We fit people who have lost a hand below the elbow, and we teach rehabilitation engineers.
We need a powered below-elbow prosthesis with a working hand, built to order for each wearer.

1. Ten arms a year.
2. The first wearer has lost the left hand. The limb is 84 mm across below the elbow and ends 95 mm beyond the elbow's point. The upper arm is 74 mm across.
3. To match the sound arm: 470 mm, within 15, from the elbow's point to the middle fingertip; palm at most 105 mm wide.
4. At most 1.5 kg, battery included.
5. The hand comes off at our standard quick-disconnect coupling. Its receiver is 42 mm across and 22 mm long, with three M3 holes on a 31 mm circle. Its hand half has a 35 mm neck, a 16 mm pilot and four M3 holes at 9 by 24 mm. Four contacts carry 6 A.
6. Grips: round objects up to 70 mm and 2 kg; a fingertip pinch of 20 N; a key; one finger to press buttons.
7. The hooked fingers carry 45 kg with the power off.
8. The empty hand closes within 2 s.
9. The remaining forearm muscles command it, without implants.
10. 7.4 V on the arm, as on our others; charged from a 5 V adapter; six hours and 300 grips per charge. One switch stops all movement.
11. A knock that folds an outstretched finger does no damage. The arm survives one stumble onto the knuckles, 800 N.
12. It bears sweat and damp, and a finger can be changed with hand tools.
13. Students can see the electronics without opening the forearm.
14. Cost to us: under 9,000 euros an arm.

The maker is a prototype firm with lathes, mills, presses, saws, laser cutting, sheet bending, welding, several kinds of printer, rubber moulding and an electronics bench. It buys castings, motors and standard parts from the trade.

## Design

**What a carried bag does to a finger**

The 45 kg load is 441 N, or 110 N a finger. With the handle some 62 mm from the knuckle, each knuckle must hold 110 × 0.062 = 6.8 N m without current. Gripping needs far less. The holding load therefore sizes the metal, and the pinch sizes the motors.

**One motor or five**

One motor with a balance bar would be cheaper. It can't press a button with one finger while the others stay shut, unless each finger also gets a clutch and a lock. I give every digit its own 10 mm gearmotor and build the same gear housing, gears and screw five times, which keeps set-ups and cost down.

A worm at the knuckle is the compact choice, but a 12 mm wheel would see 6.8 / 0.006 = 1,100 N on its teeth. At module 0.5 and 5 mm width that is over 1,000 MPa. Instead, a lead screw in the palm pulls two titanium links on a 12 mm crank. The load there is about 570 N, or 74 MPa in the core of an M4 screw. Its lead angle is only 3.6°, so it locks itself.

**What the motor gives**

The motor makes 4.55 mN m per ampere and is limited to 1 A. Through 4:1 and 2.5:1 the screw gets 45 mN m. At 31 % overall efficiency the nut pulls 2π × 0.0455 / 0.0007 × 0.31, or about 125 N. In mid-stroke the crank makes 1.5 N m of it, and about 1.0 at the ends.

A titanium wishbone bends the middle joint about 1.14 times as far as the knuckle, so one motor moves both. The last joint is a fixed 20° bend. Counting both movements, the index pad has an effective lever of about 110 mm: 1.5 / 0.11 = 14 N. The longer middle finger gives about 12 N.

**Knocks and overloads**

The drive pin rides in a curved slot of the first segment, so a knock can fold the finger 22° without turning the screw. A spring takes up this play. At the slot's far end the pin locks the finger straight; that is the drive's home and the pose for pressing buttons.

The pin is brass with two 1.9 mm necks, 5.7 mm² together, and breaks at about 1,330 N. It is meant to fail before the screws that hold the drive, and it slides out by hand with the next finger folded.

Chassis, knuckle blocks and first segments are milled from 7075 aluminium. Castings would need patterns that ten arms a year can't repay. The outer finger segments and hand covers are resin prints, whose sculpted shapes cost no extra set-ups.

**A thumb with one motor and one friction joint**

The thumb must face the fingertips for a pinch and the side of the index for a key. A sixth motor could swing it, but would add mass, cost and another locking drive. The other hand swings it instead, through 79° between two stops.

Two disc springs press the joint with 600 N. Its two rubbing faces have mean radii of about 7 and 4.5 mm, so at a friction of 0.2 they hold 600 × 0.2 × 0.0115 = 1.4 N m. A sprung ball marks both positions.

The fifth drive lies inside the thumb, with a 9:1 head. Its estimated 2.8 N m over an effective 100 mm gives 28 N, enough to meet two fingers.

**Two skins on the forearm**

A single structural socket would be lighter, but would hide the sensors and leave the boards no protected place. I separate the jobs. An inner PETG socket, 84 mm inside, follows the limb. Pads at its sides make the mouth oval against turning, and a bulge frees the elbow's point. A clear resin shell, 2.5 mm thick, carries the hand and shows the electronics. Both are printed for each wearer; draping hot sheet would need a new form every time.

Four posts and the two strap screws join the skins. The posts' feet flare to spread a push on the knuckles into the socket wall. At the wrist, an aluminium ring takes the coupling's receiver and is bonded and screwed into the shell over 19 mm. A straight 441 N pull puts 441 / (π × 44 × 19) = 0.17 MPa on that bond; with the bending from the hooked fingers I estimate 0.6 MPa.

Two straps lead to a cuff above the elbow, so the load doesn't draw the socket off. The cuff's 10 mm stud bears on its 1.5 mm band with 441 / 15 = 29 MPa.

**Reading the muscles**

Skin electrodes are proven, but sweat and lost contact disturb them, and two channels give little choice of grip. I use four bought film strips with eight force cells each. They read the pattern in which the muscles press on the socket. This needs a close fit and training for each wearer.

**Power and leads**

Two 2 Ah cells in series give 7.4 V. They sit under a screwed cover outside the shell, because the control board fills much of the 120 mm between limb and wrist. The charger is on that board. All five motors at their limit draw 5 A, within the contacts' 6 A. The four contacts carry supply, ground, "open" and "close"; the hand has its own controller.

The thumb's leads are tied to its motor, so only a 66 mm loop flexes. A pleated silicone gaiter covers it. The gaiter and the finger pads need moulds, but one set serves every hand of this size.

**Assembly and service**

Each finger's drive is built on the bench and screwed to the chassis from the palm side. The finger slides on from the front, over its links, and takes four M2 screws; the drive pin goes in last. The palm cover is laid on loose and the thumb follows, then board, gaiter, the palm cover's screws and the back cover. In the forearm, charging socket, control board and switch go in before the inner socket, then the hand, battery, straps and cuff. To change a finger, one removes the gaiter, the palm cover over the opened thumb, the drive pin and four screws.

**Check against the brief**

- Fit: to be tested on the wearer; the socket is 84 mm and the cuff 74 mm inside. Length: met, about 468 mm from elbow to fingertip (470 ± 15). Palm: met, 94 mm (at most 105).
- Mass: met by estimate, 1.2 kg (at most 1.5). Over half is in the hand, where the wearer feels it most.
- Coupling: met; receiver 42 by 22 mm with three M3 holes on 31 mm, neck 35 mm, pilot 16 mm, four M3 holes at 9 by 24 mm.
- Grips: four fingers give at least 35 N at the ends of travel. With rubber at 0.5 friction on two sides that holds 35 N against a 20 N weight. The weight and the 70 mm size are to be tested. Pinch: met by calculation. Fingertips and thumb meet with the fingers bent about 38°, where the crank's lever is 11.8 mm: 125 × 0.0118 = 1.5 N m, or about 26 N from index and middle finger. The drive's efficiency is an estimate, so this force is still to be measured. At the ends of travel only about 17 N are left, but there the fingertips can't meet the thumb. Key and button poses are provided, and are to be tested.
- 45 kg hook: to be tested through the whole arm. Bending adds to the shear in the drive pins' necks, to an estimated 273 MPa; half-hard brass yields at about 310. A finger with an eighth over its share gets there, so the spread must be measured before release, and the necks resized if need be.
- Closing: met by calculation, within 2 s; fingers 90° at 96°/s, 0.9 s, thumb 60° at 37°/s, 1.6 s. These speeds are unloaded, so the thumb is still to be timed in its gaiter.
- Muscle command: to be tested on the wearer.
- Charge: electronics take 0.2 A, or 1.2 Ah in six hours. The other 0.8 Ah leaves 9.6 A s for each of 300 grips. To be tested. Adapter and voltage: met; two 3.7 V cells, and a charger fed with 5 V. The main switch cuts every drive, and is the only stop.
- Knock: missed in part. An open finger gives by 22°, but a harder fold, or a knock on a finger locked at home, loads the drive until its pin breaks. Can you accept a brass pin, replaced by hand, as the price of such a knock, or must the links get a spring that gives when pushed, for which room in the palm has yet to be found?
- Stumble: to be tested. Posts 7 mm thick at the shell and 11 mm at the socket would see an estimated 15 MPa across their layers, close to what these bear. They are therefore 9 mm and at least 14 mm thick there, which about halves the stress. If the four share the push evenly, each takes 200 N. The worst place is 8.2 mm below the top, where a post is 13.5 mm thick: 200 × 8.2 / 242 = 7 MPa. Inspect them afterwards.
- Sweat and damp: to be tested. The sensor slits are potted, and the boards are varnished before they go in, with their sockets masked, but the finger joints have no seals. Chassis, gear housings and knuckle blocks are bare 7075, which salt pits; they must be anodised. Finger change: to be tested, since the palm cover must pass over the thumb.
- Visible electronics: met for the boards in the forearm; the hand's own board lies under black covers. Must students see that too? Then the back cover must be clear.
- Cost: not costed; parts and shop hours must be added up against 9,000 euros. Five like drives, printed shells, bought motors and the hand-set thumb serve it.

Two more questions are open. The shell's high front stops the elbow at about 80°, so a prosthetist must trim it and the socket's lip for more: does the wearer need that? And about 18 N sideways on the open thumb moves its friction joint: is that enough, or must the disc springs be stronger?

design.py (build123d, millimetres) builds the pieces and their assembly, and ends with product, the parts list, where each made piece names the folder of its shop programs. Its other words: bodies: what moves as one, the first standing still; joins: how the copies of a body hold; joints: a tree, each at 0 in the pose drawn; stops: copies that meet at the end of a range; loops: pins that close a linkage; couples: gears, screws, belts and cables; followers: pushed along until they touch; springs: their two ends; order: each copy with the way it comes from, and how far; show: about six seconds of the product at work; stands: false if it is held, hung or bolted down; mounted: what a wall, door or bench holds; slings: cloth or cord fast to two bodies; carries: the load of its use; yearly: how many are made in a year; spec: the ratings, loads, sizes and flows of such a product; drives: what moves each axis; tools: tool points with their payload; harnesses: wires and cables with their ends, holds and runs, cut to length. Part 1 of 4:

FILE: design.py
"""Below-elbow powered prosthesis, left side: a five-motor hand on a clear forearm with a pressure-sensing socket."""
import cmath
import functools
import math
from bisect import bisect
from collections import namedtuple
from itertools import accumulate

from build123d import *


# x runs along the forearm from the hand's base. In the hand, y leaves its back and z points to the thumb's side.
AXIS_Z = 66.3  # height of the forearm's axis
WRIST_ROLL, WRIST_RANGE = 25, 330  # palm turned up; all that the coupling ratchets through

# ---- fingers, each about its knuckle pin: x along the finger, y to its back
KNUCKLE_Y = 6
Finger = namedtuple("Finger", "x z fan first middle")  # knuckle, fan angle, lengths of the first and middle phalanx
FINGERS = {"index": Finger(96, 17, 6, 45, 25), "middle": Finger(95, -5, 10, 45, 32), "ring": Finger(92, -26.5, 13, 45, 25), "little": Finger(85, -49, 19, 38, 19)}
FINGER_POSE, FINGER_RANGE = 7, 90
TIP_LENGTH, TIP_BEND = 21, 20  # the last joint is only a shape
ANCHOR, ELBOW_PIN = 5 + 5.5j, 3.5 - 5.5j  # wishbone pins from knuckle and middle joint, for a ratio of 1.14
SPRING_PIN, SPRING_NOTCH = 31 + 4j, 24
# The drive pin rides in a slot that lets a knock fold the finger by YIELD. Run on to the slot's far end, it locks the open finger on its heel: that is the drive's home, and the pose for pointing.
CRANK, CRANK_ANGLE, YIELD = 12, -45, 22
PIVOT_D, PIN_D, SHEAR_D, TRUNNION_D = 3, 2, 2.5, 3
PRESS, RUN = -0.02, 0.03  # reamer sizes for m6 pins
COILED_D, COILED_EYE = 2.08, 2.15  # a 2 mm coiled pin grips in 2 H7 and springs open to this beside it; the eye that turns on it
SHEAR_NECK, SHEAR_GROOVE = 1.9, 0.5  # both necks break at about 1330 N; a hook load of 45 kg puts 570 N on them, 273 MPa with their bending
KEEPER_D, KEEPER_L = 3.6, 7.4  # soft tube that grips the shear pin between the links
LUG_L, LUG_H, GLUE_GAP = 17, 5, 0.15  # tang of the middle joint's lug
FIRST_W, FIRST_WAIST, FIRST_END = 16, 13, 14.4
FIRST_TOP, FIRST_WEB, FIRST_ROUND, HUB_R, END_R, LOBE_R, HEEL_X = 8.5, 1.3, 2, 6, 5, 3.6, -6.5
FORK_W, CHANNEL_W, TONGUE_W = 11, 9.4, 9
WISH_W, WISH_GAP, WISH_STEM, WISH_H, WISH_EYE, WISH_FORK = 7, 4.6, 2.6, 3, 2.3, 28
BLOCK_W, BLOCK_BACK, BLOCK_FOOT, SEAT_R = 19, -27, 1.2, 2.2
BLOCK_FRONT = CRANK * math.cos(math.radians(CRANK_ANGLE - FINGER_RANGE)) - LOBE_R  # the shut finger's lobes stop on this face
BLOCK_SCREWS = (-24.5, -14.5)  # two rows of M2; the seat's shoulder takes the links' pull, so they have 325 MPa when the shear pin breaks (430 in a push from behind)
LINK_L, LINK_T, LINK_EYE = 23, 1.5, 2.8
# The spring has 0.69 N/mm: 6.0 N open (35 N mm, against 12 of the finger's weight) and 12.7 N shut, 1050 MPa in its hooks. Its lengths are inside the hooks.
SPRING_D, SPRING_WIRE, SPRING_COILS, SPRING_HOOK, SPRING_TENSION = 4.4, 0.6, 30, 2.25, 2.6  # the hooks' bore; newtons wound into the coils
SPRING_FREE = (SPRING_COILS + 1) * SPRING_WIRE + 2 * SPRING_HOOK
PAD_START, PAD_DEPTH = -19, -1.5  # the pad's seat, from the fingertip
OUTER_ROWS = [(-21, -6, 6.5, -6.5, 6.5, 3), (-14, -6, 5.5, -6, 6, 2.6), (0, -5, 4.5, -6, 6, 2.4)]
CREASE, CREASE_R = (-22.5, -9), 4  # across the palm side of the last joint
HOOD_X = 3  # the outer segment's hood over the middle joint ends here, in a land of 1 mm

# ---- lead screw drive, in the finger's frame
BASE_Y, SCREW_Y = -16, -10
MODULE, PINION_TEETH, WHEEL_TEETH, GEAR_W, BACKLASH = 0.3, 20, 50, 3, 0.03
MOTOR_Y = SCREW_Y + MODULE * (PINION_TEETH + WHEEL_TEETH) / 2
HOUSING_BACK, HOUSING_FRONT, HOUSING_W = -53, -41, 14
HOUSING_SCREW, HOUSING_THREAD, HOUSING_PIN_X, HOUSING_PIN_L = (-45.5, 5), 2.5, -44, 5  # a dowel takes the thrust, so the two screws have 260 MPa when the shear pin breaks
MOTOR_X, MOTOR_D, MOTOR_L, THUMB_MOTOR_L, NOSE_D, NOSE_PITCH, SHAFT_D, SHAFT_FLAT = -50, 10, 36, 39, 8, 0.5, 2.5, 1
MOTOR_NUT_D, MOTOR_NUT_T = 10, 1.5  # a ring nut clamps the motor once its leads are turned to the back of the hand
GEAR_X = HOUSING_BACK - 0.5 - GEAR_W
THRUST_X, THRUST_D, THRUST_L, BUSH_D, BUSH_L = -47.5, 9, 4, 6, 6  # thrust bearing F4-9M, for the grip
BUSH_FLANGE_D, BUSH_FLANGE_T, JAM_FLATS, JAM_T, END_PLAY = 8, 1, 7, 2, 0.05  # two jammed nuts ISO 4035 M4 bear on the bush's flange, for 1.5 kN the other way
SCREW_D, SCREW_PITCH, SCREW_TIP, THREAD_END, STUB_D, STUB_FLAT = 4, 0.7, -10.5, HOUSING_FRONT, 3, 1.25  # M4
NUT_L, NUT_W, NUT_TOP, GUIDE_DEPTH, GUIDE_PLAY = 7, 7.5, 3.6, 1, 0.06
NUT_HEEL, NUT_STOP, NUT_STOP_W, CHASSIS_FRONT = 2.5, -12, 3, -10.5  # a lug in the guide's mouth stops the nut's heel 0.3 past home, so that it stays on its screw with the shear pin broken
NUT_ROOF, ROOF_T, ROOF_R = SCREW_Y + NUT_TOP + GUIDE_PLAY, 1.5, 1.6  # a roof between the knuckle block's walls holds the nut down, so that the slanted links can't bend the screw in a push from behind

# ---- palm
WRIST_D, RIM_L, PLATE_L, PILOT_D = 50, 3, 6, 16
CHASSIS_LOW, CHASSIS_TOP, FOOT_TOP, FOOT_X, FOOT_W, FOOT_GAP = -14, -9, 10, 14, 35, 13  # two feet stand against the wrist plate, with the leads between them
CHASSIS_EDGE = [(56, -50), (43, -44), (26, -38), (17, -29), (PLATE_L, -FOOT_W / 2), (PLATE_L, FOOT_W / 2), (14, 22), (26, 27), (38, 31.5), (72, 29.6)]
PLUG_SCREWS = [(y, z) for y in (-4.5, 4.5) for z in (-12, 12)]  # through feet and plate into the coupling; leaning on the palm with 26 N m puts 780 N on one
FOOT_PINS, FOOT_PIN_L = [(-10.5, -8), (-10.5, 8)], 8  # y, z: dowels between chassis and plate
PALM_SCREWS, PILLARS = [(21, -16), (63, -11), (67, 26)], [(59, 11), (53, -28), (26, -22)]  # x, z
LEAD_HOLES = [(30, 18, 5, 2.4), (11.3, 3.5, 3, 1.8)]  # x, z, diameter, the grommet's bore: for the leads of the thumb's motor and the reed switch
PILLAR_L, SPACER_L, PALM_BOARD_T = 23, 5, 1
PALM_BOARD = [(21, -29), (51, -44), (57, -29), (62, -4), (64, 26), (44, 26), (21, 21)]  # x, z
COVER_WALL, COVER_SEAM = 1.6, -3
PALM_ROWS = [(RIM_L, -25, 25, -25, 25, (2, 2), 0), (9, -32, 28, -25, 23, (2.4, 2.2), 0), (17, -39, 32, -25, 21, (3.2, 2.6), 0), (30, -46, 35, -25, 19, (5, 3), 0),
             (44, -51, 36, -25, 18, (7, 3.5), 0), (60, -56, 35, -24, 18, (7, 4), 0), (74, -60, 34, -21, 18, (7, 5), 0), (92, -61, 33, -19, 18, (7, 6), 0)]  # x, across, back, palm
PALM_RIDGE = [(15, -17.2, -29, 17), (22, -18.6, -32, 9), (30, -18.7, -35, 4), (44, -18.2, -40, 0), (60, -18.2, -45.5, 0), (76, -18.2, -51, 0)]  # x, y, z and tilt of the crease between palm and side
PALM_EDGE, BACK_EDGE = [(64, -62), (79, -18), (80, 40)], [(70, -62), (85, -18), (86, 40)]  # the covers' front edges, x, z
PALM_SCREW_Y, BACK_SCREW_Y = -17.2, 23
BUTTON, BUTTON_D = (24, 24, -3), 16  # program switch on the back
# The gaiter is pleated all round: its web has 38 of rubber for a gap of 32 with the thumb open, and open and swung out it stretches by a seventh.
GAITER_WALL, GAITER_BEAD, GAITER_SQUEEZE = 1, (2, 1.6), 0.3  # the palm cover clamps the bead, width and height, on the chassis
GAITER_END, GARTER_D, SLEEVE_RIB = 21, 2, 1.2  # along the thumb; an O-ring holds the cuff down before a rib of the sleeve
GAITER_ROWS = [(60.5 - 13j, 8.5 - 13j, 15, 2.6, 3.2), (60.5 - 16j, 8.5 - 18j, 15, 2.6, 3.2), (60.5 - 19j, 8.5 - 24j, 15, 2.6, 3.2),  # x and y at the web and at the back, half width, fullness at both
               (68.5 - 19j, 4 - 26j, 19.5, 3.2, 3), (68.5 - 22.5j, 3.5 - 33j, 19.5, 3.2, 3), (56 - 23.5j, 3.5 - 40j, 14, 2.8, 3.2), (55.5 - 27.5j, 9 - 51j, 14, 2.8, 3.2),
               (61 - 27.5j, 29 - 50j, 18.5, 3.6, 3), (63.5 - 28j, 36 - 59j, 18.5, 4, 2.8)]

# ---- thumb, about the point where its two axes cross: x along the forearm, y away from the palm
THUMB_AT, THUMB_SWING, THUMB_AIM = (38, -35, 8), 68, -11  # from opposite the index: out to the key grip, and in to between index and middle finger
THUMB_OPEN, THUMB_POSE, THUMB_SHUT, THUMB_L = 73, 33, 13, 68
THUMB_ANCHOR, THUMB_ELBOW, THUMB_CRANK, THUMB_LIFT = -3 + 4.5j, 1.5 - 7.5j, 9.5 - 7.5j, 5
FLANGE_X, FLANGE_T, FLANGE_D, POST_L, SWING_D, SWING_L, SWING_THREAD = -14, 3, 21, 10, 6, 14, 5
# Two disc springs draw the flange onto a bronze washer with 600 N. With the detent that holds the swing to 1.5 N m (1.1 if greased), against 0.5 from a grip; 18 N on the open thumb moves it.
FRICTION_T, SHIM_D, SHIM_T, DISC_D, DISC_BORE, DISC_T, DISC_H = 0.5, 12, 0.5, 12.5, 6.2, 0.7, 0.8  # DIN 2093 A 12.5, pressed from 1 high to 0.8
DETENT_R, STOP_R, STOP_D, POST_SCREW, BALL_D, PLUNGER_L = 8, 5.2, 2.5, 6.5, 2.5, 9
THUMB_PIN_L, PIN_CLIP_D, PIN_CLIP_T = 22, 1.5, 0.4  # clips DIN 6799 1.5
# The crank pin is necked like a finger's shear pin. It breaks at 130 to 170 N on the thumb's tip, from either side, before frame, wishbone or screws yield.
CRANK_PIN_L = 10.6
FRAME_W, FRAME_CHEEKS, FRAME_LOW, ARM_T = 19, 15.8, -14, 1.5
FRAME_RAIL, RAIL_SLOPE = 55.8 - 7.6j, -10  # the frame has its full width up to this line, just under the wishbone's arms
GUIDE_Y, GUIDE_PIN_L, SLOT_W, EAR_R = -4.2, 16, 2.1, 3.2  # a pin through the nut runs in slots of the frame, which take the links' side force off the screw
SLEEVE_WALL, SLEEVE_SCREWS, SLEEVE_SCREW_Y = 1.3, [(50, -2.5), (50, 2.5)], -16.4
SLEEVE_ROWS = [(18, -13, 13, -17, 15, (3, 4), -4), (30, -13, 13, -17, 15, (3, 4), -4), (53, -12.5, 12.5, -17, 14.5, (3, 4), -4), (58, -12.3, 12.3, -16.5, 13, (3, 4), -4), (63, -12, 12, -14, 9.5, (2.6, 4), -5)]  # x, across, palm, back
SLEEVE_DIMPLE, SLEEVE_DIMPLE_D, SLEEVE_SEAM = (37, 10.5), 5, (0.6, 0.3)  # a round recess in each side; width and depth of the seam along its back
SLEEVE_PAD, SLEEVE_PAD_T = (30, 55, 15), 1  # from, to, width: where a can or bottle meets the thumb
THUMB_TIP_ROWS = [(-4, -7, 8, -8, 8, 2.6), (12, -8, 9, -9.5, 9.5, 2.5), (30, -5, 9, -9, 9, 2.3)]
THUMB_PAD = (9, -2)
THUMB_HUB_R, THUMB_EYE_R, THUMB_TANG = 5.5, 3, (20, -0.5)  # the tip's metal lug, and its tang's end and underside

# ---- wrist, the coupling's inside
NECK_D, PLUG_X, RECEIVER_D, RECEIVER_BACK, RECEIVER_FRONT, RECEIVER_PCD = 35, -25, 42, -30, -8, 31
COLLAR_D, COLLAR_BACK, COLLAR_FRONT, RING_D, SPIGOT_D, SPIGOT_X, RING_SCREW_X = 53, -31, -7.5, 48, 44, -50, -42  # the spigot is bonded in the shell: 0.6 MPa at a hook load of 45 kg
COLLAR_TAPER, COAX_D, COAX_BACK, RING_WEB, RING_SEAT = 13, 12, -46, 3.6, 3
RING_ANGLES, RECEIVER_ANGLES = (30, 150, 270), (90, 210, 330)  # round x: 0 is the near side, 90 the top

# ---- forearm
SHELL_WALL, SHELL_ROUND, SEAT_DEPTH, POST_HOLE = 2.5, 1.1, 4, 9.6
SHELL_ROWS = [(-280, -52, 52, -36, 66, 2), (-242, -52, 52, -39, 63, 2), (-204, -49, 49, -42, 56, 2), (-166, -45, 45, -44, 49, 2),
              (-126, -40, 40, -42, 43, 2), (-86, -34, 34, -35, 36, 2), (-56, -28, 28, -29, 29, 2), (COLLAR_BACK, -24, 24, -24, 24, 2)]
SHELL_BRIM = [(-281, 8), (-266, 36), (-240, 66)]  # x, z; its high front ends the elbow's bend at about 80 degrees
SOCKET_SEATS, CARRIER_SEATS = [(-200, 30), (-185, 25), (-192, 150), (-192, 240)], [(-125, 180), (-85, 180)]  # x, angle
SOCKET_POST_D, SOCKET_POST_L, SOCKET_POST_FEET = 9, 20, (20, 20, 24, 24)  # the posts under these seats flare into the socket's wall, and spread a push on the knuckles there
SWITCH_SEAT, JACK_SEAT, BEZEL_D, BEZEL_H, BEZEL_SPIGOT, SWITCH_HOLE = (-107, 21), (-117, -12), 29, 2.5, 25, 20
SOCKET_AT, SOCKET_TILT, SOCKET_WALL = (-172, 0, 5), 7, 2.5
SOCKET_END_R, CONE_START, CONE_END, SOCKET_R, SOCKET_L = 14, (-20, 32), (-72, 43), 44.5, 150
SOCKET_BRIM = [(-240, 66), (-267, 29), (-294, 19.5), (-308, 6), (-313, -12), (-307, -32)]  # x, z: where the lip begins
BRIM_LIP = [(-3, 0.6), (-0.2, -0.2), (2.6, 0.4), (4.3, 1.7), (4.3, 3.3), (2.8, 4.2), (0.4, 3.6), (-3, 1.8)]  # beyond and outside the wall's inner edge: a flare of radius 7 that ends in a round lip
CONDYLE_R, CONDYLE_H, ELBOW_X, ELBOW_R, ELBOW_H = 40, 4.5, -101, 20, 5  # two pads make the mouth oval, so that it can't turn on the limb; a bulge frees the elbow's point
STRIP_START, STRIP_ARC, STRIP_T, STRIP_ANGLES = -22, 40, 0.5, (0, 90, 180, 270)
TAIL_R, TAIL_END, TAIL, SLIT, SLIT_END = 29.55, -9, (5.5, 0.3), (7, 1.3), -10  # each strip's tail leaves through a slit that is potted against sweat
SILL_X, SILL_NOTCH = -13, 2  # the wall under a slit ends square here, 1.2 thick; the potting fills the notch before it
SENSOR_BOARD, SENSOR_HOLES, SENSOR_POST, BOARD_T = 44, 28, 4, 1.6
CONTROL_AT, CONTROL_BOARD, CONTROL_HOLES, CARRIER_POST = (-100, 8, 0), (84, 40), (77, 33), 5
RADIO, MOTION, MODULE_X, MOTION_ANGLE = (32, 16, 3), (28, 20, 5), -44, -52
DECK_AT, DECK_SLOPE, TRAY_T, POD_WALL, POD_SCREWS, POD_SEAT = (-204, 0, 57), 9.5, 1.6, 1.6, (18, 162), 7.6
POD_ROWS = [(0, -17, 17, -6, 9, 3, TRAY_T), (36, -24, 24, -12, 16, 4, TRAY_T), (80, -24, 24, -15, 18, 3.5, TRAY_T), (120, -24, 24, -16, 19, 3.5, TRAY_T),
            (152, -23, 23, -14, 17, 4, TRAY_T), (174, -16, 16, -7, 10, 3, TRAY_T)]
CELL, CELL_X = (52, 34, 10), (61, 129)  # size 103450
STRAP_W, STRAP_T, STRAP_L, STRAP_TAIL, STRAP_AT, STRAP_DROP, STRAP_SLANT = 15, 1.5, 78, 26, (-100, 3, 45.5), 15, 14
STRAP_END, EYELET_D, EYELET_RIM, EYELET_T, SWIVEL_D, SWIVEL_L, INSERT_L = 12, 5.6, 9.5, 0.4, 5, 2.5, 5  # both ends swivel in eyelets on screwed-down spacers
CUFF_AT, CUFF_TILT, CUFF_R, BAND_W, BAND_T, BAND_ENDS = (-337, 0, 21), 20, 40, 24, 1.5, (64, 392)  # the ladder strap bridges the gap, and takes up 19 mm of it
LINER_T, LINER_ENDS, RIVET_ANGLES, RIVET_GRIP, RIVET_CAP = 3, (66, 390), (348, 125), 3.2, (7, 0.8)  # the liner covers the rivets' and the stud's flat heads
STUD_HEAD, STUD_D, STUD_NECK, STUD_THREAD, STUD_L = (14, 0.8), 10, 6.5, 8.5, 16  # its neck bears on the band with 30 MPa at a hook load of 45 kg
KNOB_D, KNOB_L, KNOB_SEAT = 11, 13, 50

PITCH = {2: 0.4, 2.5: 0.45, 3: 0.5, 4: 0.7, 5: 0.8, NOSE_D: NOSE_PITCH}
X, Y, Z = Vector(1, 0, 0), Vector(0, 1, 0), Vector(0, 0, 1)
UP, DOWN = (Align.CENTER, Align.CENTER, Align.MIN), (Align.CENTER, Align.CENTER, Align.MAX)
SIDES = (-1, 1)


# ================================================================ sculpted bodies
def section(x, y0, y1, z0, z1, n, mid, steps=16):
    """The outline across X at x: y0 to y1 wide at height mid, z0 to z1 high. n: 2 an ellipse, 6 nearly square; (above, below)."""
    y, half, edges = (y0 + y1) / 2, (y1 - y0) / 2, []
    for high, power in zip((z1 - mid, z0 - mid), n):
        turns = [k * math.pi / 400 for k in range(401)]
        rise = [abs(math.sin(t)) ** (2 / power) if 0 < k < 400 else 0 for k, t in enumerate(turns)]
        fine = [(x, y + half * math.copysign(abs(math.cos(t)) ** (2 / power), math.cos(t)), mid + high * r) for t, r in zip(turns, rise)]
        run = [0, *accumulate(math.dist(a, b) for a, b in zip(fine, fine[1:]))]
        spots = [(bisect(run, s := run[-1] * k / steps) - 1, s) for k in range(1, steps)]
        points = [Vector(fine[0]), *(Vector(fine[i]) + (Vector(fine[i + 1]) - fine[i]) * ((s - run[i]) / (run[i + 1] - run[i])) for i, s in spots), Vector(fine[-1])]
        ways = [Z * math.copysign(run[-1] / steps, way * high) for way in (1, -1)]
        edges.append(Edge.make_spline(points, ways, parameters=list(range(steps + 1)), scale=False))
    return Wire(edges)


def rounded(row, depth):
    """Rows that close an end with a dome."""
    x, y0, y1, z0, z1, n, mid = row
    y = (y0 + y1) / 2
    return [(x + depth * (1 - math.sqrt(1 - f * f)), y + (y0 - y) * f, y + (y1 - y) * f, mid + (z0 - mid) * f, mid + (z1 - mid) * f, n, mid)
            for f in (0.12, 0.2, 0.3, 0.4, 0.5, 0.6, 0.7, 0.8, 0.87, 0.93, 0.97, 0.99, 1)]


def even(rows, count=20):
    """Rows at even steps, on curves through the given ones that never overshoot them."""
    flat = [(*r[:5], *(r[5] if isinstance(r[5], tuple) else (r[5], r[5])), r[6]) for r in rows]
    steps = [math.hypot(b[0] - a[0], max(abs(v - u) for u, v in zip(a[1:5], b[1:5]))) for a, b in zip(flat, flat[1:])]
    rates = [[(v - u) / h for u, v in zip(a, b)] for a, b, h in zip(flat, flat[1:], steps)]
    slopes = [rates[0], *([2 * p * q / (p + q) if p * q > 0 else 0 for p, q in zip(a, b)] for a, b in zip(rates, rates[1:])), rates[-1]]
    out = []
    for i in range(count):
        s, k = i * sum(steps) / (count - 1), 0
        while k < len(steps) - 1 and s > steps[k]:
            s, k = s - steps[k], k + 1
        t, h = s / steps[k], steps[k]
        r = [(1 + 2 * t) * (1 - t) ** 2 * a + t * (1 - t) ** 2 * h * p + t * t * (3 - 2 * t) * b + t * t * (t - 1) * h * q for a, b, p, q in zip(flat[k], flat[k + 1], slopes[k], slopes[k + 1])]
        out.append((*r[:5], (r[5], r[6]), r[7]))
    return out


def laid(rows, wall=0.0, start=None, end=None, count=20):
    """The rows moved in by wall, with their ends: (depth, "dome"), (0, "shut") or None for an open one."""
    rows = [(*r[:6], r[6] if len(r) > 6 else (r[3] + r[4]) / 2) for r in rows]
    if wall:
        near = [(rows[max(k - 1, 0)], rows[min(k + 1, len(rows) - 1)]) for k in range(len(rows))]
        rows = [(r[0], *(r[i] + wall * math.hypot(1, (b[i] - a[i]) / (b[0] - a[0])) * (1 if i % 2 else -1) for i in range(1, 5)), *r[5:]) for r, (a, b) in zip(rows, near)]
    for way, how in ((1, start), (-1, end)):
        first, rest = (rows[0], rows[1:]) if way > 0 else (rows[-1], rows[-2::-1])
        first = (first[0] + way * (wall if how else -bool(wall)), *first[1:])
        rows = ((rounded(first, way * (how[0] - wall)) if how and how[1] == "dome" else [first]) + rest)[::way]
    return even(rows, count)


def body(rows, wall=0.0, start=None, end=None, at=Plane.XY):
    """A smooth solid along X through rows (x, y0, y1, z0, z1, n, mid). With wall: the room inside it."""
    return Solid.make_loft([at * section(*r) for r in laid(rows, wall, start, end)])


# ================================================================ outlines and holes
def polar(r, degrees):
    return cmath.rect(r, math.radians(degrees))


def xy(c):
    return c.real, c.imag


def belt(*circles):
    """The face inside a belt that runs anticlockwise round circles (x, y, r); r = 0 is a corner, r < 0 a hollow."""
    spans = []
    for (x0, y0, r0), (x1, y1, r1) in zip(circles, circles[1:] + circles[:1]):
        a, b = complex(x0, y0), complex(x1, y1)
        out = (b - a) / abs(b - a) * cmath.rect(1, -math.acos((r0 - r1) / abs(b - a)))
        spans.append((a + r0 * out, b + r1 * out))
    edges = []
    for (a, b), (c, _) in zip(spans, spans[1:] + spans[:1]):
        edges.append(Edge.make_line(xy(a), xy(b)))
        if abs(c - b) > 1e-6:
            edges.append(Edge.make_tangent_arc(xy(b), xy(b - a), xy(c)))
    return Face(Wire(edges))


def outline(points):
    """The face inside a polygon; turned pieces give it as (x, radius)."""
    points = list(points)
    turn = sum(a[0] * b[1] - a[1] * b[0] for a, b in zip(points, points[1:] + points[:1]))
    return Face(Wire.make_polygon(points if turn > 0 else points[::-1]))


def bay(x0, x1, width, r):
    """A rectangle about the x axis with round corners."""
    return belt((x0 + r, r - width / 2, r), (x1 - r, r - width / 2, r), (x1 - r, width / 2 - r, r), (x0 + r, width / 2 - r, r))


def plan(y):
    """The plane at height y, with coordinates x and z; it extrudes toward -y."""
    return Plane.XZ.offset(-y)


def around(angle, r=0.0, x=0.0):
    """A place round the x axis whose z points outward: 0 degrees is the near side, 90 the top."""
    return Rot(90 - angle, 0, 0) * Pos(x, 0, r)


def sector(r0, r1, a0, a1):
    """Part of a ring across the x axis."""
    inner, outer = ([around(a, r).position for a in (a0, (a0 + a1) / 2, a1)] for r in (r0, r1))
    return Face(Wire([Edge.make_three_point_arc(*inner), Edge.make_line(inner[2], outer[2]), Edge.make_three_point_arc(*outer[::-1]), Edge.make_line(outer[0], inner[0])]))


def point(place, x=0.0, y=0.0, z=0.0):
    return (place * Pos(x, y, z)).position


def way(place, x, y, z):
    return (point(place, x, y, z) - place.position).normalized()


# kind: "drill", "ream" and "tap" go through; "blind", "blind ream" and "blind tap" end in the drill's point; "seat" has a flat floor. mouth: the countersink across
Bore = namedtuple("Bore", "at along d depth kind mouth", defaults=("drill", 0))


def core(bore):
    """Diameter and depth of the drill under a blind hole."""
    return (round(bore.d - PITCH[bore.d], 2), bore.depth + 2.5 * PITCH[bore.d]) if bore.kind == "blind tap" else (bore.d, bore.depth)


def drill(bores):
    """Cuts the holes into the piece that is being built."""
    for b in bores:
        r, (d, depth) = b.d / 2, core(b)
        points = [(0, 0), *([(0, b.mouth / 2), (b.mouth / 2 - r, r)] if b.mouth else [(0, r)]), (b.depth, r)]
        points += [(b.depth, d / 2), (depth, d / 2)] if b.kind == "blind tap" else []
        points += [(depth + (0.3 * d if b.kind.startswith("blind") else 0), 0)]
        revolve(Plane(b.at, z_dir=b.along).location * Rot(0, -90, 0) * outline(points), Axis(b.at, b.along), mode=Mode.SUBTRACT)


def into(place, d, depth, kind="drill", mouth=0):
    """A hole that enters at a place, against its z."""
    return Bore(place.position, way(place, 0, 0, -1), d, depth, kind, mouth)


def across(c, width, d, kind="ream"):
    """A pin hole through a piece that lies flat about z = 0."""
    return Bore(Vector(*xy(c), width / 2), -Z, d, width, kind, round(d + 0.4, 1))


# ================================================================ places
def aimed(a, b):
    """The place at a whose x points to b."""
    return Pos(*xy(a)) * Rot(0, 0, math.degrees(cmath.phase(b - a)))


def four_bar(length, anchor, elbow, opened, angle):
    """Places of the outer segment and the wishbone, which are drawn for the first segment at the angle opened."""
    bar = abs((length + elbow) * polar(1, opened) - anchor)
    joint = polar(length, angle)
    span = abs(anchor - joint)
    pin = cmath.rect(abs(elbow), cmath.phase(anchor - joint) + math.acos((span ** 2 + abs(elbow) ** 2 - bar ** 2) / (2 * span * abs(elbow))))
    return aimed(joint, joint + pin / elbow), aimed(anchor, joint + pin)


def slider(pin):
    """Places of the nut and the folding links for a drive pin, in the drive's frame."""
    nut = complex(pin.real - math.sqrt(LINK_L ** 2 - (pin.imag - SCREW_Y) ** 2), SCREW_Y)
    return Pos(*xy(nut)), aimed(nut, pin)


ARM = Pos(0, 0, AXIS_Z)
HAND = ARM * Rot(-WRIST_ROLL, 0, 0)
KNUCKLES = [Pos(f.x, KNUCKLE_Y, f.z) * Rot(0, f.fan, 0) for f in FINGERS.values()]
THUMB_ROOT = Pos(THUMB_AT) * Rot(180, 0, 0)
THUMB_FIRST = THUMB_ROOT * Rot(0, 0, THUMB_POSE)
THUMB_DRIVE = Pos(0, THUMB_LIFT, 0) * Rot(0, 180, 0)
THUMB_BAR = abs((THUMB_L + THUMB_ELBOW) * polar(1, THUMB_OPEN) - THUMB_ANCHOR)
POST_FRONT = FLANGE_X - FRICTION_T
POST_X, POST_FOOT = POST_FRONT - POST_L / 2, THUMB_AT[1] - CHASSIS_LOW
DISCS_X = POST_FRONT - POST_L - SHIM_T - DISC_H  # where the two springs' rims meet
SHOULDER_X = DISCS_X - DISC_H + SWING_L
BALL_X, BALL_DROP = FLANGE_X - BALL_D / 2, (BALL_D - math.sqrt(BALL_D ** 2 - PIN_D ** 2)) / 2
REED = Pos(POST_FRONT, *xy(polar(DETENT_R, 90 - THUMB_AIM)))
SPRING_END = SPRING_PIN * polar(1, -FINGER_POSE)
SPRING_L = abs(SPRING_END - ANCHOR) + COILED_D

Digit = namedtuple("Digit", "root drive first outer wishbone nut links")


def finger_places(knuckle, finger):
    root = HAND * knuckle
    moving = (Rot(0, 0, -FINGER_POSE), *four_bar(finger.first, ANCHOR, ELBOW_PIN, 0, -FINGER_POSE), *slider(polar(CRANK, CRANK_ANGLE - FINGER_POSE)))
    return Digit(root, root, *(root * place for place in moving))


def thumb_slider(angle):
    pin = THUMB_CRANK * polar(1, -angle)
    return slider(complex(-pin.real, pin.imag - THUMB_LIFT))


def thumb_places():
    root, drive = HAND * THUMB_ROOT, HAND * THUMB_FIRST * THUMB_DRIVE
    return Digit(root, drive, HAND * THUMB_FIRST, *(root * place for place in four_bar(THUMB_L, THUMB_ANCHOR, THUMB_ELBOW, THUMB_OPEN, THUMB_POSE)), *(drive * place for place in thumb_slider(THUMB_POSE)))


FOUR = [finger_places(knuckle, finger) for knuckle, finger in zip(KNUCKLES, FINGERS.values())]
THUMB = thumb_places()
DIGITS = [*FOUR, THUMB]


def on_shell(x, angle, lift=-0.3):
    """A place on the forearm's shell whose z is square to it; seats are faced a little into it."""
    rows = laid(SHELL_ROWS, count=60)

    def at(x, angle):
        k = bisect([r[0] for r in rows], x)
        half, low, high = (a + (b - a) * (x - rows[k - 1][0]) / (rows[k][0] - rows[k - 1][0]) for a, b in zip(rows[k - 1][2:5], rows[k][2:5]))
        turn = polar(1, angle)
        return Vector(x, -half * turn.real, (high + low) / 2 + (high - low) / 2 * turn.imag)

    along = at(x + 1, angle) - at(x - 1, angle)
    return Plane(at(x, angle), along, along.cross(at(x, angle + 1) - at(x, angle - 1))).location * Pos(0, 0, lift)


SOCKET = Pos(SOCKET_AT) * Rot(0, SOCKET_TILT, 0)
DECK = Pos(DECK_AT) * Rot(0, DECK_SLOPE, 0)
CUFF = Pos(CUFF_AT) * Rot(0, CUFF_TILT, 0)
CONTROL = Pos(CONTROL_AT) * Rot(90, 0, 0)
SENSOR = Pos(SENSOR_POST, 0, 0) * Rot(0, 90, 0)
PALM_BOARD_Y = CHASSIS_TOP + PILLAR_L
SOCKET_SCREWS, CARRIER_SCREWS = [on_shell(*s) for s in SOCKET_SEATS], [on_shell(*s) for s in CARRIER_SEATS]
SWITCH, JACK = on_shell(*SWITCH_SEAT, 0.3), on_shell(*JACK_SEAT, -0.5)
RING_SCREWS = [around(a, SPIGOT_D / 2 + RING_SEAT, RING_SCREW_X) for a in RING_ANGLES]
RECEIVER_SCREWS = [around(a, RECEIVER_PCD / 2, RECEIVER_BACK - RING_WEB) * Rot(0, -90, 0) for a in RECEIVER_ANGLES]
STRAPS = [SOCKET * around(90 + s * (90 + STRAP_DROP)) * Pos(STRAP_AT[0], s * STRAP_AT[1], STRAP_AT[2]) * Rot(0, 0, 180 - s * STRAP_SLANT) for s in SIDES]
STRAP_SEAT, STRAP_LIFT = SWIVEL_L + 3, (SWIVEL_L - STRAP_T) / 2
STUD_R, RIVET_R = math.sqrt(CUFF_R ** 2 - STUD_HEAD[0] ** 2 / 4), math.sqrt(CUFF_R ** 2 - RIVET_CAP[0] ** 2 / 4) + RIVET_GRIP
CONE_SLOPE = math.degrees(math.atan2(CONE_END[1] - CONE_START[1], CONE_START[0] - CONE_END[0]))
CELLS = [DECK * Pos(x, 0, TRAY_T) * Rot(0, 0, turn) for x, turn in zip(CELL_X, (0, 180))]
FROM_PALM, FROM_BACK, FROM_FRONT, FROM_REAR = Rot(90, 0, 0), Rot(-90, 0, 0), Rot(0, 90, 0), Rot(0, -90, 0)  # the side that a screw's head is on


def cone_r(x):
    """Outer radius of the inner socket's cone."""
    return CONE_START[1] + (CONE_START[0] - x) * math.tan(math.radians(CONE_SLOPE))


def on_cone(x, angle, lift):
    return around(angle, cone_r(x) + lift, x) * Rot(0, CONE_SLOPE, 0)


RADIO_SEAT, MOTION_SEAT = on_cone(MODULE_X, 0, 0.3), on_cone(MODULE_X, MOTION_ANGLE, 0.3)


def corners(length, width):
    return [Pos(a * length / 2, b * width / 2) for a in SIDES for b in SIDES]


def block_screws(y):
    return [Pos(x, y, s * (BLOCK_W + FORK_W) / 4) * FROM_PALM for x in BLOCK_SCREWS for s in SIDES]


def housing_screws(y):
    return [Pos(HOUSING_SCREW[0], y, s * HOUSING_SCREW[1]) * FROM_PALM for s in SIDES]


def housing_mount(drive, y):
    """Holes for a gear housing's screws and dowel, in a plate whose underside is at y."""
    return [*(into(drive * s, HOUSING_THREAD + 0.2, BASE_Y - y, "drill", 5.6) for s in housing_screws(y)),
            into(drive * Pos(HOUSING_PIN_X, y) * FROM_PALM, PIVOT_D + PRESS, BASE_Y - y, "ream", PIVOT_D + 0.4)]


CHASSIS_SCREWS = [k * s for k in KNUCKLES for s in block_screws(CHASSIS_LOW - KNUCKLE_Y)]
HOUSING_SCREWS = [*(d.drive * s for d in FOUR for s in housing_screws(CHASSIS_LOW - KNUCKLE_Y)), *(THUMB.drive * s for s in housing_screws(FRAME_LOW - THUMB_LIFT))]
POST_SCREWS = [Pos(THUMB_AT[0] + POST_X, CHASSIS_TOP, THUMB_AT[2] + s * POST_SCREW) * FROM_BACK for s in SIDES]


# ================================================================ fingers
BLOCK_BORES = [across(0j, FORK_W - 0.2, PIVOT_D + RUN), across(ANCHOR, FORK_W - 0.2, PIN_D), *(into(s, 2, 5, "blind tap", 2.3) for s in block_screws(BASE_Y))]


def make_knuckle_block():
    with BuildPart() as block:
        extrude(belt((BLOCK_BACK, BASE_Y, 0), (BLOCK_FRONT, BASE_Y, 0), (BLOCK_FRONT + 4, -8, -4), (HEEL_X, 4, 0), (HEEL_X, FIRST_TOP, 0), (-13, FIRST_TOP - 4, 4), (BLOCK_BACK + 4, -8, 4)),
                BLOCK_W / 2, both=True)  # side walls; their front faces stop the finger, open and shut
        extrude(belt((-13, -4.5, 0), (0, 0, 4.5), (*xy(ANCHOR), FIRST_TOP - ANCHOR.imag), (-13, FIRST_TOP, 0)), FORK_W / 2 - 0.1, both=True)  # ears
        fillet(block.edges().filter_by(Axis.Z).filter_by(lambda e: e.length < FORK_W).sort_by_distance((BLOCK_FRONT, NUT_ROOF))[0], ROOF_R)  # under the ears
        extrude(plan(NUT_ROOF) * bay(BLOCK_BACK - 1, 0, FORK_W, 0), 20, mode=Mode.SUBTRACT)  # way for nut and links
        extrude(plan(NUT_ROOF + ROOF_T) * bay(BLOCK_BACK - 1, -13.5, FORK_W, 0), -20, mode=Mode.SUBTRACT)  # way for the motor
        fillet([e for e in block.edges().filter_by(Axis.Y) if abs(e.center().X + 13.5) < 0.01], 2.2)
        extrude(plan(12) * bay(-3, 15, WISH_W + 0.2, 2.2), 20, mode=Mode.SUBTRACT)  # gap for wishbone and spring
        extrude(plan(BASE_Y) * (bay(BLOCK_BACK - 1, BLOCK_FRONT, BLOCK_W + 2, 0) - bay(BLOCK_BACK, 0, BLOCK_W, SEAT_R)), -BLOCK_FOOT, mode=Mode.SUBTRACT)  # the foot fits the seat's round corners
        drill(BLOCK_BORES)
    return block.part


def first_bores(length):
    return [across(0j, FIRST_W, PIVOT_D + PRESS), across(length + 0j, FIRST_END, PIVOT_D + PRESS), across(SPRING_PIN, FIRST_WAIST, PIN_D)]


def first_plan(length):
    """The first segment seen from its back: wide at both joints, with a waist."""
    flare = max(length - 9, SPRING_PIN.real + 1.5)
    side = [(-10, -FIRST_W / 2, 0), (15, 14 - FIRST_W / 2, 14), (24.5, -FIRST_WAIST / 2 - 14, -14), (flare, -FIRST_WAIST / 2 - 6, -6), (flare + 4.5, 6 - FIRST_END / 2, 6), (length + 8, -FIRST_END / 2, 0)]
    return belt(*side, *((x, -y, r) for x, y, r in side[::-1]))


def make_first_segment(length=FINGERS["index"].first):
    with BuildPart() as first:
        extrude(plan(FIRST_TOP) * first_plan(length), 24)
        fillet([e for e in first.edges().group_by(Axis.Y)[-1] if abs(e.center().Z) > 1], FIRST_ROUND)
        extrude(belt((0, 0, HUB_R), (*xy(polar(CRANK, CRANK_ANGLE)), LOBE_R), (12, -6.5, 5), (25, -END_R - 12.5, -12), (length, 0, END_R), (length - 9, FIRST_TOP - 8, 8.5),
                     (HEEL_X, FIRST_TOP + 0.5, 0), (HEEL_X, 4, 0)), FIRST_W, both=True, mode=Mode.INTERSECT)
        side = [(-12, -FORK_W / 2, 0), (15, 3 - FORK_W / 2, 3), (19, -CHANNEL_W / 2 - 3, -3), (length + 9, -CHANNEL_W / 2, 0)]
        extrude(plan(FIRST_TOP - FIRST_WEB) * belt(*side, *((x, -y, r) for x, y, r in side[::-1])), 24, mode=Mode.SUBTRACT)  # open toward the palm
        extrude(plan(12) * bay(-15, 11, FORK_W, 3), 6, mode=Mode.SUBTRACT)
        extrude(plan(12) * bay(0, SPRING_NOTCH, 5.6, 2.6), 6, mode=Mode.SUBTRACT)  # the spring rises here as the finger bends
        extrude(plan(12) * bay(length - 6, length + 15, CHANNEL_W, 3), 6, mode=Mode.SUBTRACT)
        with BuildSketch():
            SlotArc(Edge.make_three_point_arc(*(xy(polar(CRANK, CRANK_ANGLE + k * YIELD / 2)) for k in range(3))), SHEAR_D + 0.08)  # lets a knock fold the finger
        extrude(amount=FIRST_W, both=True, mode=Mode.SUBTRACT)
        drill(first_bores(length))
    return first.part


def make_short_first_segment():
    return make_first_segment(FINGERS["little"].first)


def tip_place(middle):
    return Pos(middle, 0, 0) * Rot(0, 0, -TIP_BEND) * Pos(TIP_LENGTH, 0, 0)


@functools.cache
def outer_skin(middle):
    """Middle and last phalanx as one body, about the fingertip."""
    rows = []
    for along, low, high, half in ((-2, -5, 6, 6.5), (middle / 2, -6, 6, 6.5)):
        centre = polar(along - middle, TIP_BEND) - TIP_LENGTH
        rows.append((centre.real, centre.imag + low, centre.imag + high, -half, half, 3.5))
    return body(rows + OUTER_ROWS, end=(6, "dome"))


LUG_BORES = [across(0j, TONGUE_W, PIVOT_D + RUN), across(ELBOW_PIN, TONGUE_W, PIN_D)]


def lug_outline(gap=0.0):
    """Hub, wishbone eye and tang; with a gap, the pocket whose floor the tang stands on."""
    end, half, r = LUG_L - 1 - gap, LUG_H / 2, 1.6
    return belt((0.5, 1, END_R - 1 + gap), (*xy(ELBOW_PIN), 3 + gap), (8.5, -half - r, gap - r), (end, 1 - half, 1 + gap), (end, half - 1, 1 + gap), (5.5, half + r, gap - r))


def make_finger_lug():
    with BuildPart() as lug:
        extrude(lug_outline(), TONGUE_W / 2, both=True)
        extrude(plan(0) * bay(-8, 7.5, WISH_STEM + 0.4, 1.3), 10, mode=Mode.SUBTRACT)  # slot for the wishbone
        drill(LUG_BORES)
    return lug.part


def pad_room(start, depth):
    return outline([(start, depth), (start, depth - 12), (start + 30, depth - 12), (start + 30, depth)])


def make_outer_segment(middle=FINGERS["index"].middle):
    with BuildPart() as outer:
        add(tip_place(middle) * outer_skin(middle))
        extrude(tip_place(middle) * pad_room(PAD_START, PAD_DEPTH), 10, both=True, mode=Mode.SUBTRACT)
        extrude(belt((-12, -14, 0), (9.5, -14, 0), (0, 0, END_R + 0.5), (-12, 14, 0)), 10, both=True, mode=Mode.SUBTRACT)  # sweep of the first segment's cheeks
        split(bisect_by=Plane.YZ.offset(HOOD_X))
        extrude(lug_outline(GLUE_GAP), TONGUE_W / 2 + GLUE_GAP, both=True, mode=Mode.SUBTRACT)
        with Locations(tip_place(middle) * Pos(*CREASE)):
            Cylinder(CREASE_R, FIRST_W, mode=Mode.SUBTRACT)
    return outer.part


def make_long_outer_segment():
    return make_outer_segment(FINGERS["middle"].middle)


def make_short_outer_segment():
    return make_outer_segment(FINGERS["little"].middle)


def make_finger_pad():
    with BuildPart() as pad:
        add(outer_skin(FINGERS["index"].middle))
        extrude(pad_room(PAD_START, PAD_DEPTH), 10, both=True, mode=Mode.INTERSECT)
    return pad.part


def wishbone_bores(length):
    return [across(0j, WISH_W, COILED_EYE, "drill"), across(abs(length + ELBOW_PIN - ANCHOR) + 0j, WISH_STEM, COILED_EYE, "drill")]


def dog_bone(length, eye, shank):
    """A link with an eye at each end."""
    return belt((0, 0, eye), (5, -shank / 2 - 4, -4), (length - 5, -shank / 2 - 4, -4), (length, 0, eye), (length - 5, shank / 2 + 4, -4), (5, shank / 2 + 4, -4))


def make_wishbone(length=FINGERS["index"].first):
    bar, step = abs(length + ELBOW_PIN - ANCHOR), (WISH_W - WISH_STEM) / 2
    with BuildPart() as wishbone:
        extrude(dog_bone(bar, WISH_EYE, WISH_H), WISH_W / 2, both=True)
        for s in SIDES:
            extrude(plan(4) * outline([(WISH_FORK + 0.5, s * (WISH_W / 2 + 1)), (WISH_FORK + 1.5 + step, s * WISH_STEM / 2), (bar + 4, s * WISH_STEM / 2), (bar + 4, s * (WISH_W / 2 + 1))]), 8, mode=Mode.SUBTRACT)
        extrude(plan(4) * bay(-4, WISH_FORK, WISH_GAP, 0), 8, mode=Mode.SUBTRACT)
        drill(wishbone_bores(length))
    return wishbone.part


def make_short_wishbone():
    return make_wishbone(FINGERS["little"].first)


LINK_BORES = [Bore(Vector(0, 0, LINK_T), -Z, TRUNNION_D, LINK_T, "ream"), Bore(Vector(LINK_L, 0, LINK_T), -Z, SHEAR_D, LINK_T, "ream", SHEAR_D + 0.3)]


def make_folding_link():
    """A pair pulls a digit shut and pushes it open."""
    with BuildPart() as link:
        extrude(dog_bone(LINK_L, LINK_EYE, 3.6), LINK_T)
        drill(LINK_BORES)
    return link.part


def rod(x0, x1, d, edge, bore=0.0):
    """Half section of a round piece with chamfered ends."""
    inside = [(x1, bore / 2 + edge), (x1 - edge, bore / 2), (x0 + edge, bore / 2), (x0, bore / 2 + edge)] if bore else [(x1, 0), (x0, 0)]
    return [(x0, d / 2 - edge), (x0 + edge, d / 2), (x1 - edge, d / 2), (x1, d / 2 - edge), *inside]


SHEAR_PIN = rod(0.2 - FIRST_W / 2, FIRST_W / 2 - 0.2, SHEAR_D - RUN, 0.3)  # slides in and out by hand, with the next finger folded away
SHEAR_AT = FORK_W / 2 - 0.1  # between link and cheek
CRANK_PIN = rod(-CRANK_PIN_L / 2, CRANK_PIN_L / 2, SHEAR_D - PRESS, 0.2)  # pressed in the thumb's links
CRANK_NECK_AT = NUT_W / 2  # between link and bracket


def turned(half_section, bores=()):
    with BuildPart() as piece:
        revolve(outline(half_section), Axis.X)
        drill(bores)
    return piece.part


def make_shear_pin(half_section=SHEAR_PIN, neck_at=SHEAR_AT):  # necked brass
    with BuildPart() as pin:
        revolve(outline(half_section), Axis.X)
        with BuildSketch(), Locations(*((s * neck_at, SHEAR_NECK / 2) for s in SIDES)):
            Rectangle(SHEAR_GROOVE, 1, align=(Align.CENTER, Align.MIN))
        revolve(axis=Axis.X, mode=Mode.SUBTRACT)
    return pin.part


def make_crank_pin():  # the thumb's shear pin
    return make_shear_pin(CRANK_PIN, CRANK_NECK_AT)


def make_return_spring():
    with BuildPart() as spring:
        Cylinder(SPRING_D / 2, SPRING_L, align=UP)
        Cylinder(SPRING_D / 2 - SPRING_WIRE, SPRING_L, align=UP, mode=Mode.SUBTRACT)
    return spring.part


# ================================================================ drives
HOUSING_BORES = [Bore(Vector(HOUSING_BACK, SCREW_Y, 0), X, BUSH_D, HOUSING_FRONT - HOUSING_BACK, "ream"),
                 Bore(Vector(HOUSING_BACK, SCREW_Y, 0), X, THRUST_D, THRUST_X - HOUSING_BACK, "seat", THRUST_D + 0.6),
                 Bore(Vector(HOUSING_BACK, MOTOR_Y, 0), X, NOSE_D + RUN, HOUSING_FRONT - HOUSING_BACK, "ream"),
                 Bore(Vector(HOUSING_BACK, MOTOR_Y, 0), X, MOTOR_NUT_D + 0.3, MOTOR_NUT_T, "seat"),
                 Bore(Vector(HOUSING_FRONT, MOTOR_Y, 0), -X, MOTOR_D + 0.1, HOUSING_FRONT - MOTOR_X, "seat", MOTOR_D + 0.7),
                 Bore(Vector(HOUSING_PIN_X, BASE_Y, 0), Y, PIVOT_D + RUN, SCREW_Y - BASE_Y - 2, "ream", PIVOT_D + 0.4),
                 *(into(s, HOUSING_THREAD, 5.8, "blind tap", 2.8) for s in housing_screws(BASE_Y))]


def make_gear_housing():
    half = HOUSING_W / 2
    with BuildPart() as housing:
        extrude(Plane.YZ.offset(HOUSING_BACK) * belt((BASE_Y, half, 0), (BASE_Y, -half, 0), (MOTOR_Y + 0.5, 6 - half, 6), (MOTOR_Y + 0.5, half - 6, 6)), HOUSING_FRONT - HOUSING_BACK)
        drill(HOUSING_BORES)
    return housing.part


def gear_outline(teeth):
    """Involute teeth of 20 degrees, with one on the x axis."""
    pitch = MODULE * teeth / 2
    base, root, tip = pitch * math.cos(math.radians(20)), pitch - 1.25 * MODULE, pitch + MODULE
    involute = lambda r: math.tan(a := math.acos(min(base / r, 1))) - a
    at = lambda k, side, r: xy(cmath.rect(r, 2 * math.pi * k / teeth + side * ((math.pi * MODULE / 2 - BACKLASH) / 2 / pitch + involute(pitch) - involute(r))))
    edges = []
    for k in range(teeth):
        edges += [Edge.make_three_point_arc(*(at(k, -1, r) for r in (root, pitch, tip))), Edge.make_line(at(k, -1, tip), at(k, 1, tip)),
                  Edge.make_three_point_arc(*(at(k, 1, r) for r in (tip, pitch, root))), Edge.make_line(at(k, 1, root), at(k + 1, -1, root))]
    return Face(Wire(edges))


def shaft_section(play=0.0, d=SHAFT_D, flat=SHAFT_FLAT):
    """A shaft with a flat."""
    r, flat = (d + play) / 2, flat + play / 2
    ends = [(flat, s * math.sqrt(r * r - flat * flat)) for s in SIDES]
    return Face(Wire([Edge.make_line(*ends), Edge.make_three_point_arc(ends[1], (-r, 0), ends[0])]))

def make_pinion():
    with BuildPart() as pinion:
        extrude(Plane.YZ * gear_outline(PINION_TEETH), GEAR_W)
        extrude(Plane.YZ * shaft_section(RUN), GEAR_W, mode=Mode.SUBTRACT)
    return pinion.part


def make_wheel():
    with BuildPart() as wheel:
        extrude(Plane.YZ * gear_outline(WHEEL_TEETH), GEAR_W)
        extrude(Plane.YZ * shaft_section(RUN, STUB_D, STUB_FLAT), GEAR_W, mode=Mode.SUBTRACT)
    return wheel.part


COLLAR_X, JAM_X = THRUST_X - THRUST_L, HOUSING_FRONT + BUSH_FLANGE_T + END_PLAY
LEAD_SCREW = [(GEAR_X, 0), (GEAR_X, 1.2), (GEAR_X + 0.3, STUB_D / 2), (GEAR_X + GEAR_W, STUB_D / 2), (GEAR_X + GEAR_W, 3.5), (COLLAR_X, 3.5), (COLLAR_X, SCREW_D / 2),
              (SCREW_TIP - 0.5, SCREW_D / 2), (SCREW_TIP, 1.5), (SCREW_TIP, 0)]


def make_lead_screw():
    with BuildPart() as spindle:
        revolve(outline(LEAD_SCREW), Axis.X)
        with Locations((GEAR_X, STUB_FLAT, 0)):
            Box(GEAR_W, 1, STUB_D, align=(Align.MIN, Align.MIN, Align.CENTER), mode=Mode.SUBTRACT)  # flat that the wheel drives
    return spindle.part


NUT_BORES = [Bore(X * NUT_L / 2, -X, SCREW_D, NUT_L, "tap", SCREW_D + 0.4)]
GUIDE_BORES = [across(GUIDE_Y * 1j, NUT_W, PIN_D + PRESS)]
NUT_FOOT, NUT_STEP = BASE_Y - GUIDE_DEPTH + GUIDE_PLAY - SCREW_Y, BASE_Y + 0.2 - SCREW_Y


def trunnion_nut(side, bores):
    with BuildPart() as nut:
        extrude(side, NUT_W / 2, both=True)
        Cylinder(TRUNNION_D / 2 - 0.02, NUT_W + 2 * LINK_T + 0.1)
        chamfer([e for e in nut.edges().filter_by(GeomType.CIRCLE) if abs(e.center().Z) > NUT_W / 2 + 1], 0.2)
        drill(bores)
    return nut.part


def nut_side():
    return Rot(0, 0, 90) * bay(NUT_FOOT, NUT_TOP, NUT_L, 0.5)


def make_drive_nut():
    """Its heel runs in the guide; the step before the heel passes over the stop."""
    return trunnion_nut(nut_side() - Pos(0, NUT_STEP - 1) * bay(NUT_HEEL - NUT_L / 2, NUT_L, 2, 0), NUT_BORES)


def make_thumb_nut():
    return trunnion_nut(nut_side(), NUT_BORES + GUIDE_BORES)


def make_gearmotor(length=MOTOR_L):
    """Threaded nose, planetary head, coreless motor and encoder cap."""
    r, nose, head = MOTOR_D / 2, HOUSING_BACK - MOTOR_X, length - 28
    seams = [p for x in (head, length - 4) for p in ((x - 0.2, r), (x, r - 0.2), (x + 0.2, r))]
    return turned([(nose, SHAFT_D / 2 + 0.02), (nose, NOSE_D / 2), (0, NOSE_D / 2), (0, r), *seams, (length - 0.8, r), (length, r - 0.8), (length, 0), (4.05, 0), (4.05, SHAFT_D / 2 + 0.02)])


def make_thumb_gearmotor():
    return make_gearmotor(THUMB_MOTOR_L)


def make_motor_shaft():
    with BuildPart() as shaft:
        revolve(outline(rod(HOUSING_BACK - MOTOR_X - 0.5, 4, SHAFT_D, 0.05)), Axis.X)
        extrude(Plane.YZ.offset(GEAR_X - MOTOR_X) * shaft_section(), GEAR_W + 0.2)
    return shaft.part


def make_motor_nut():
    with BuildPart() as nut:
        revolve(outline(rod(0, MOTOR_NUT_T, MOTOR_NUT_D, 0.1, NOSE_D)), Axis.X)
        Box(1, 1, MOTOR_NUT_D + 1, mode=Mode.SUBTRACT)  # slots for the driver
    return nut.part


def make_bush():
    bore, seat, flange = (SCREW_D + RUN) / 2, (BUSH_D - PRESS) / 2, BUSH_FLANGE_D / 2
    return turned([(-BUSH_L, bore), (-BUSH_L, seat - 0.2), (0.2 - BUSH_L, seat), (0, seat), (0, flange), (BUSH_FLANGE_T, flange), (BUSH_FLANGE_T, bore)])


def make_thrust_race():
    with BuildPart() as race:
        revolve(outline(rod(-1.3, 0, THRUST_D, 0.1, SCREW_D + 0.2)), Axis.X)
        with Locations(Plane.YZ.offset(-THRUST_L / 2 + 0.1)), PolarLocations(3.25, 6):
            Sphere(0.79)
    return race.part


def make_thrust_washer():
    return turned(rod(-THRUST_L, 1.3 - THRUST_L, THRUST_D - 0.2, 0.1, SCREW_D))


def make_pin_clip():  # DIN 6799
    with BuildPart() as clip:
        with BuildSketch():
            Circle(2)
            Circle(PIN_CLIP_D / 2, mode=Mode.SUBTRACT)
            Rectangle(4, 0.85 * PIN_CLIP_D, align=(Align.MIN, Align.CENTER), mode=Mode.SUBTRACT)
        extrude(amount=PIN_CLIP_T)
    return clip.part


# ================================================================ thumb
POST_BORES = [Bore(Vector(POST_FRONT, 0, 0), -X, SWING_D + RUN, POST_L, "ream", SWING_D + 0.6), Bore(Vector(POST_FRONT, -DETENT_R, 0), -X, 4, POST_L, "tap"),
              Bore(Vector(POST_FRONT, STOP_R, 0), -X, STOP_D + PRESS, POST_L, "ream", STOP_D + 0.4), Bore(REED.position, -X, 3.1, POST_L),
              *(Bore(Vector(POST_X, POST_FOOT, s * POST_SCREW), Y, 3, 6, "blind tap", 3.4) for s in SIDES)]


def make_thumb_post():
    with BuildPart() as post:
        extrude(Plane.YZ.offset(POST_FRONT - POST_L) * belt((POST_FOOT, FLANGE_D / 2, 0), (POST_FOOT, -FLANGE_D / 2, 0), (0, 0, FLANGE_D / 2)), POST_L)
        drill(POST_BORES)
    return post.part


def make_friction_washer():  # the stop pin keys it to the post
    with BuildPart() as washer:
        with BuildSketch():
            Circle(FLANGE_D / 2)
            Circle(SWING_D / 2 + 0.15, mode=Mode.SUBTRACT)
            with Locations((STOP_R, 0)):
                Circle(STOP_D / 2 + 0.1, mode=Mode.SUBTRACT)
            with Locations((-DETENT_R - 2, 0)):
                SlotCenterToCenter(4, 4.4, mode=Mode.SUBTRACT)  # notch for the plunger
        extrude(amount=FRICTION_T)
    return washer.part


def make_disc_spring():  # as pressed
    with BuildPart() as disc:
        revolve(Plane.XZ * outline([(DISC_D / 2, 0), (DISC_D / 2, DISC_T), (DISC_BORE / 2, DISC_H), (DISC_BORE / 2, DISC_H - DISC_T)]), Axis.Z)
    return disc.part


BRACKET_W = FORK_W - 0.2
BRACKET_BORES = [across(0j, BRACKET_W, PIVOT_D + RUN), across(THUMB_ANCHOR, BRACKET_W, PIN_D + RUN), across(THUMB_CRANK, NUT_W - 0.1, SHEAR_D + RUN),
                 Bore(X * FLANGE_X, X, SWING_THREAD, 8.6, "blind tap"), Bore(X * FLANGE_X, X, SWING_D + 0.05, SHOULDER_X - FLANGE_X, "seat"), Bore(Vector(FLANGE_X, 0, DETENT_R), X, 3.05, 2, "seat"),
                 *(Bore(Vector(FLANGE_X, *xy(polar(DETENT_R, 180 + a))), X, PIN_D, 1.2, "blind") for a in (THUMB_AIM, THUMB_SWING))]


def make_thumb_bracket():
    neck = FLANGE_X + FLANGE_T
    with BuildPart() as bracket:
        extrude(belt((FLANGE_X + 1, 8.5, 0), (FLANGE_X + 1, -8.5, 0), (neck, -8.5, 0), (neck + 2.2, -6.7, -2.2), (-3, -8.5, -4), (*xy(THUMB_CRANK), 3), (0, 0, 4.5), (*xy(THUMB_ANCHOR), 2.6),
                     (-8, 6.7, -2.2), (neck + 2.2, 6.7, -2.2), (neck, 8.5, 0)), BRACKET_W / 2, both=True)
        for s in SIDES:  # room for the folding links
            extrude(Pos(0, 0, s * (NUT_W - 0.1) / 2) * outline([(-1.5, -12), (15, -12), (15, 6), (9, 6)]), 3, dir=Z * s, mode=Mode.SUBTRACT)
        with BuildSketch(Plane.YZ.offset(FLANGE_X)):
            Circle(FLANGE_D / 2)
        extrude(amount=FLANGE_T)
        drill(BRACKET_BORES)
        with BuildSketch(Plane.YZ.offset(FLANGE_X)):  # the ends of this groove are the two thumb positions
            SlotArc(Edge.make_three_point_arc(*(xy(polar(STOP_R, a)) for a in (THUMB_AIM, 0, THUMB_SWING))), STOP_D + 0.08)
        extrude(amount=2, mode=Mode.SUBTRACT)
    return bracket.part


FRAME_BORES = [across(0j, FRAME_CHEEKS, PIVOT_D + PRESS), across(THUMB_L + 0j, FRAME_CHEEKS, PIVOT_D + PRESS), *housing_mount(THUMB_DRIVE, FRAME_LOW - THUMB_LIFT),
               *(Bore(Vector(x, FRAME_LOW, z), Y, 2, 3, "tap") for x, z in SLEEVE_SCREWS)]
FRAME_EDGE = 1.5
FRAME_STOPS = [THUMB_ANCHOR * polar(1, -a) for a in (THUMB_OPEN, THUMB_POSE, THUMB_SHUT)]  # the way of the bracket's wishbone pin in the frame
GUIDE_ENDS = [-thumb_slider(a)[0].position.X for a in (THUMB_OPEN + 4, THUMB_SHUT - 4)]


def on_rail(along, above=0.0):
    return xy(FRAME_RAIL + complex(along, above) * polar(1, RAIL_SLOPE))
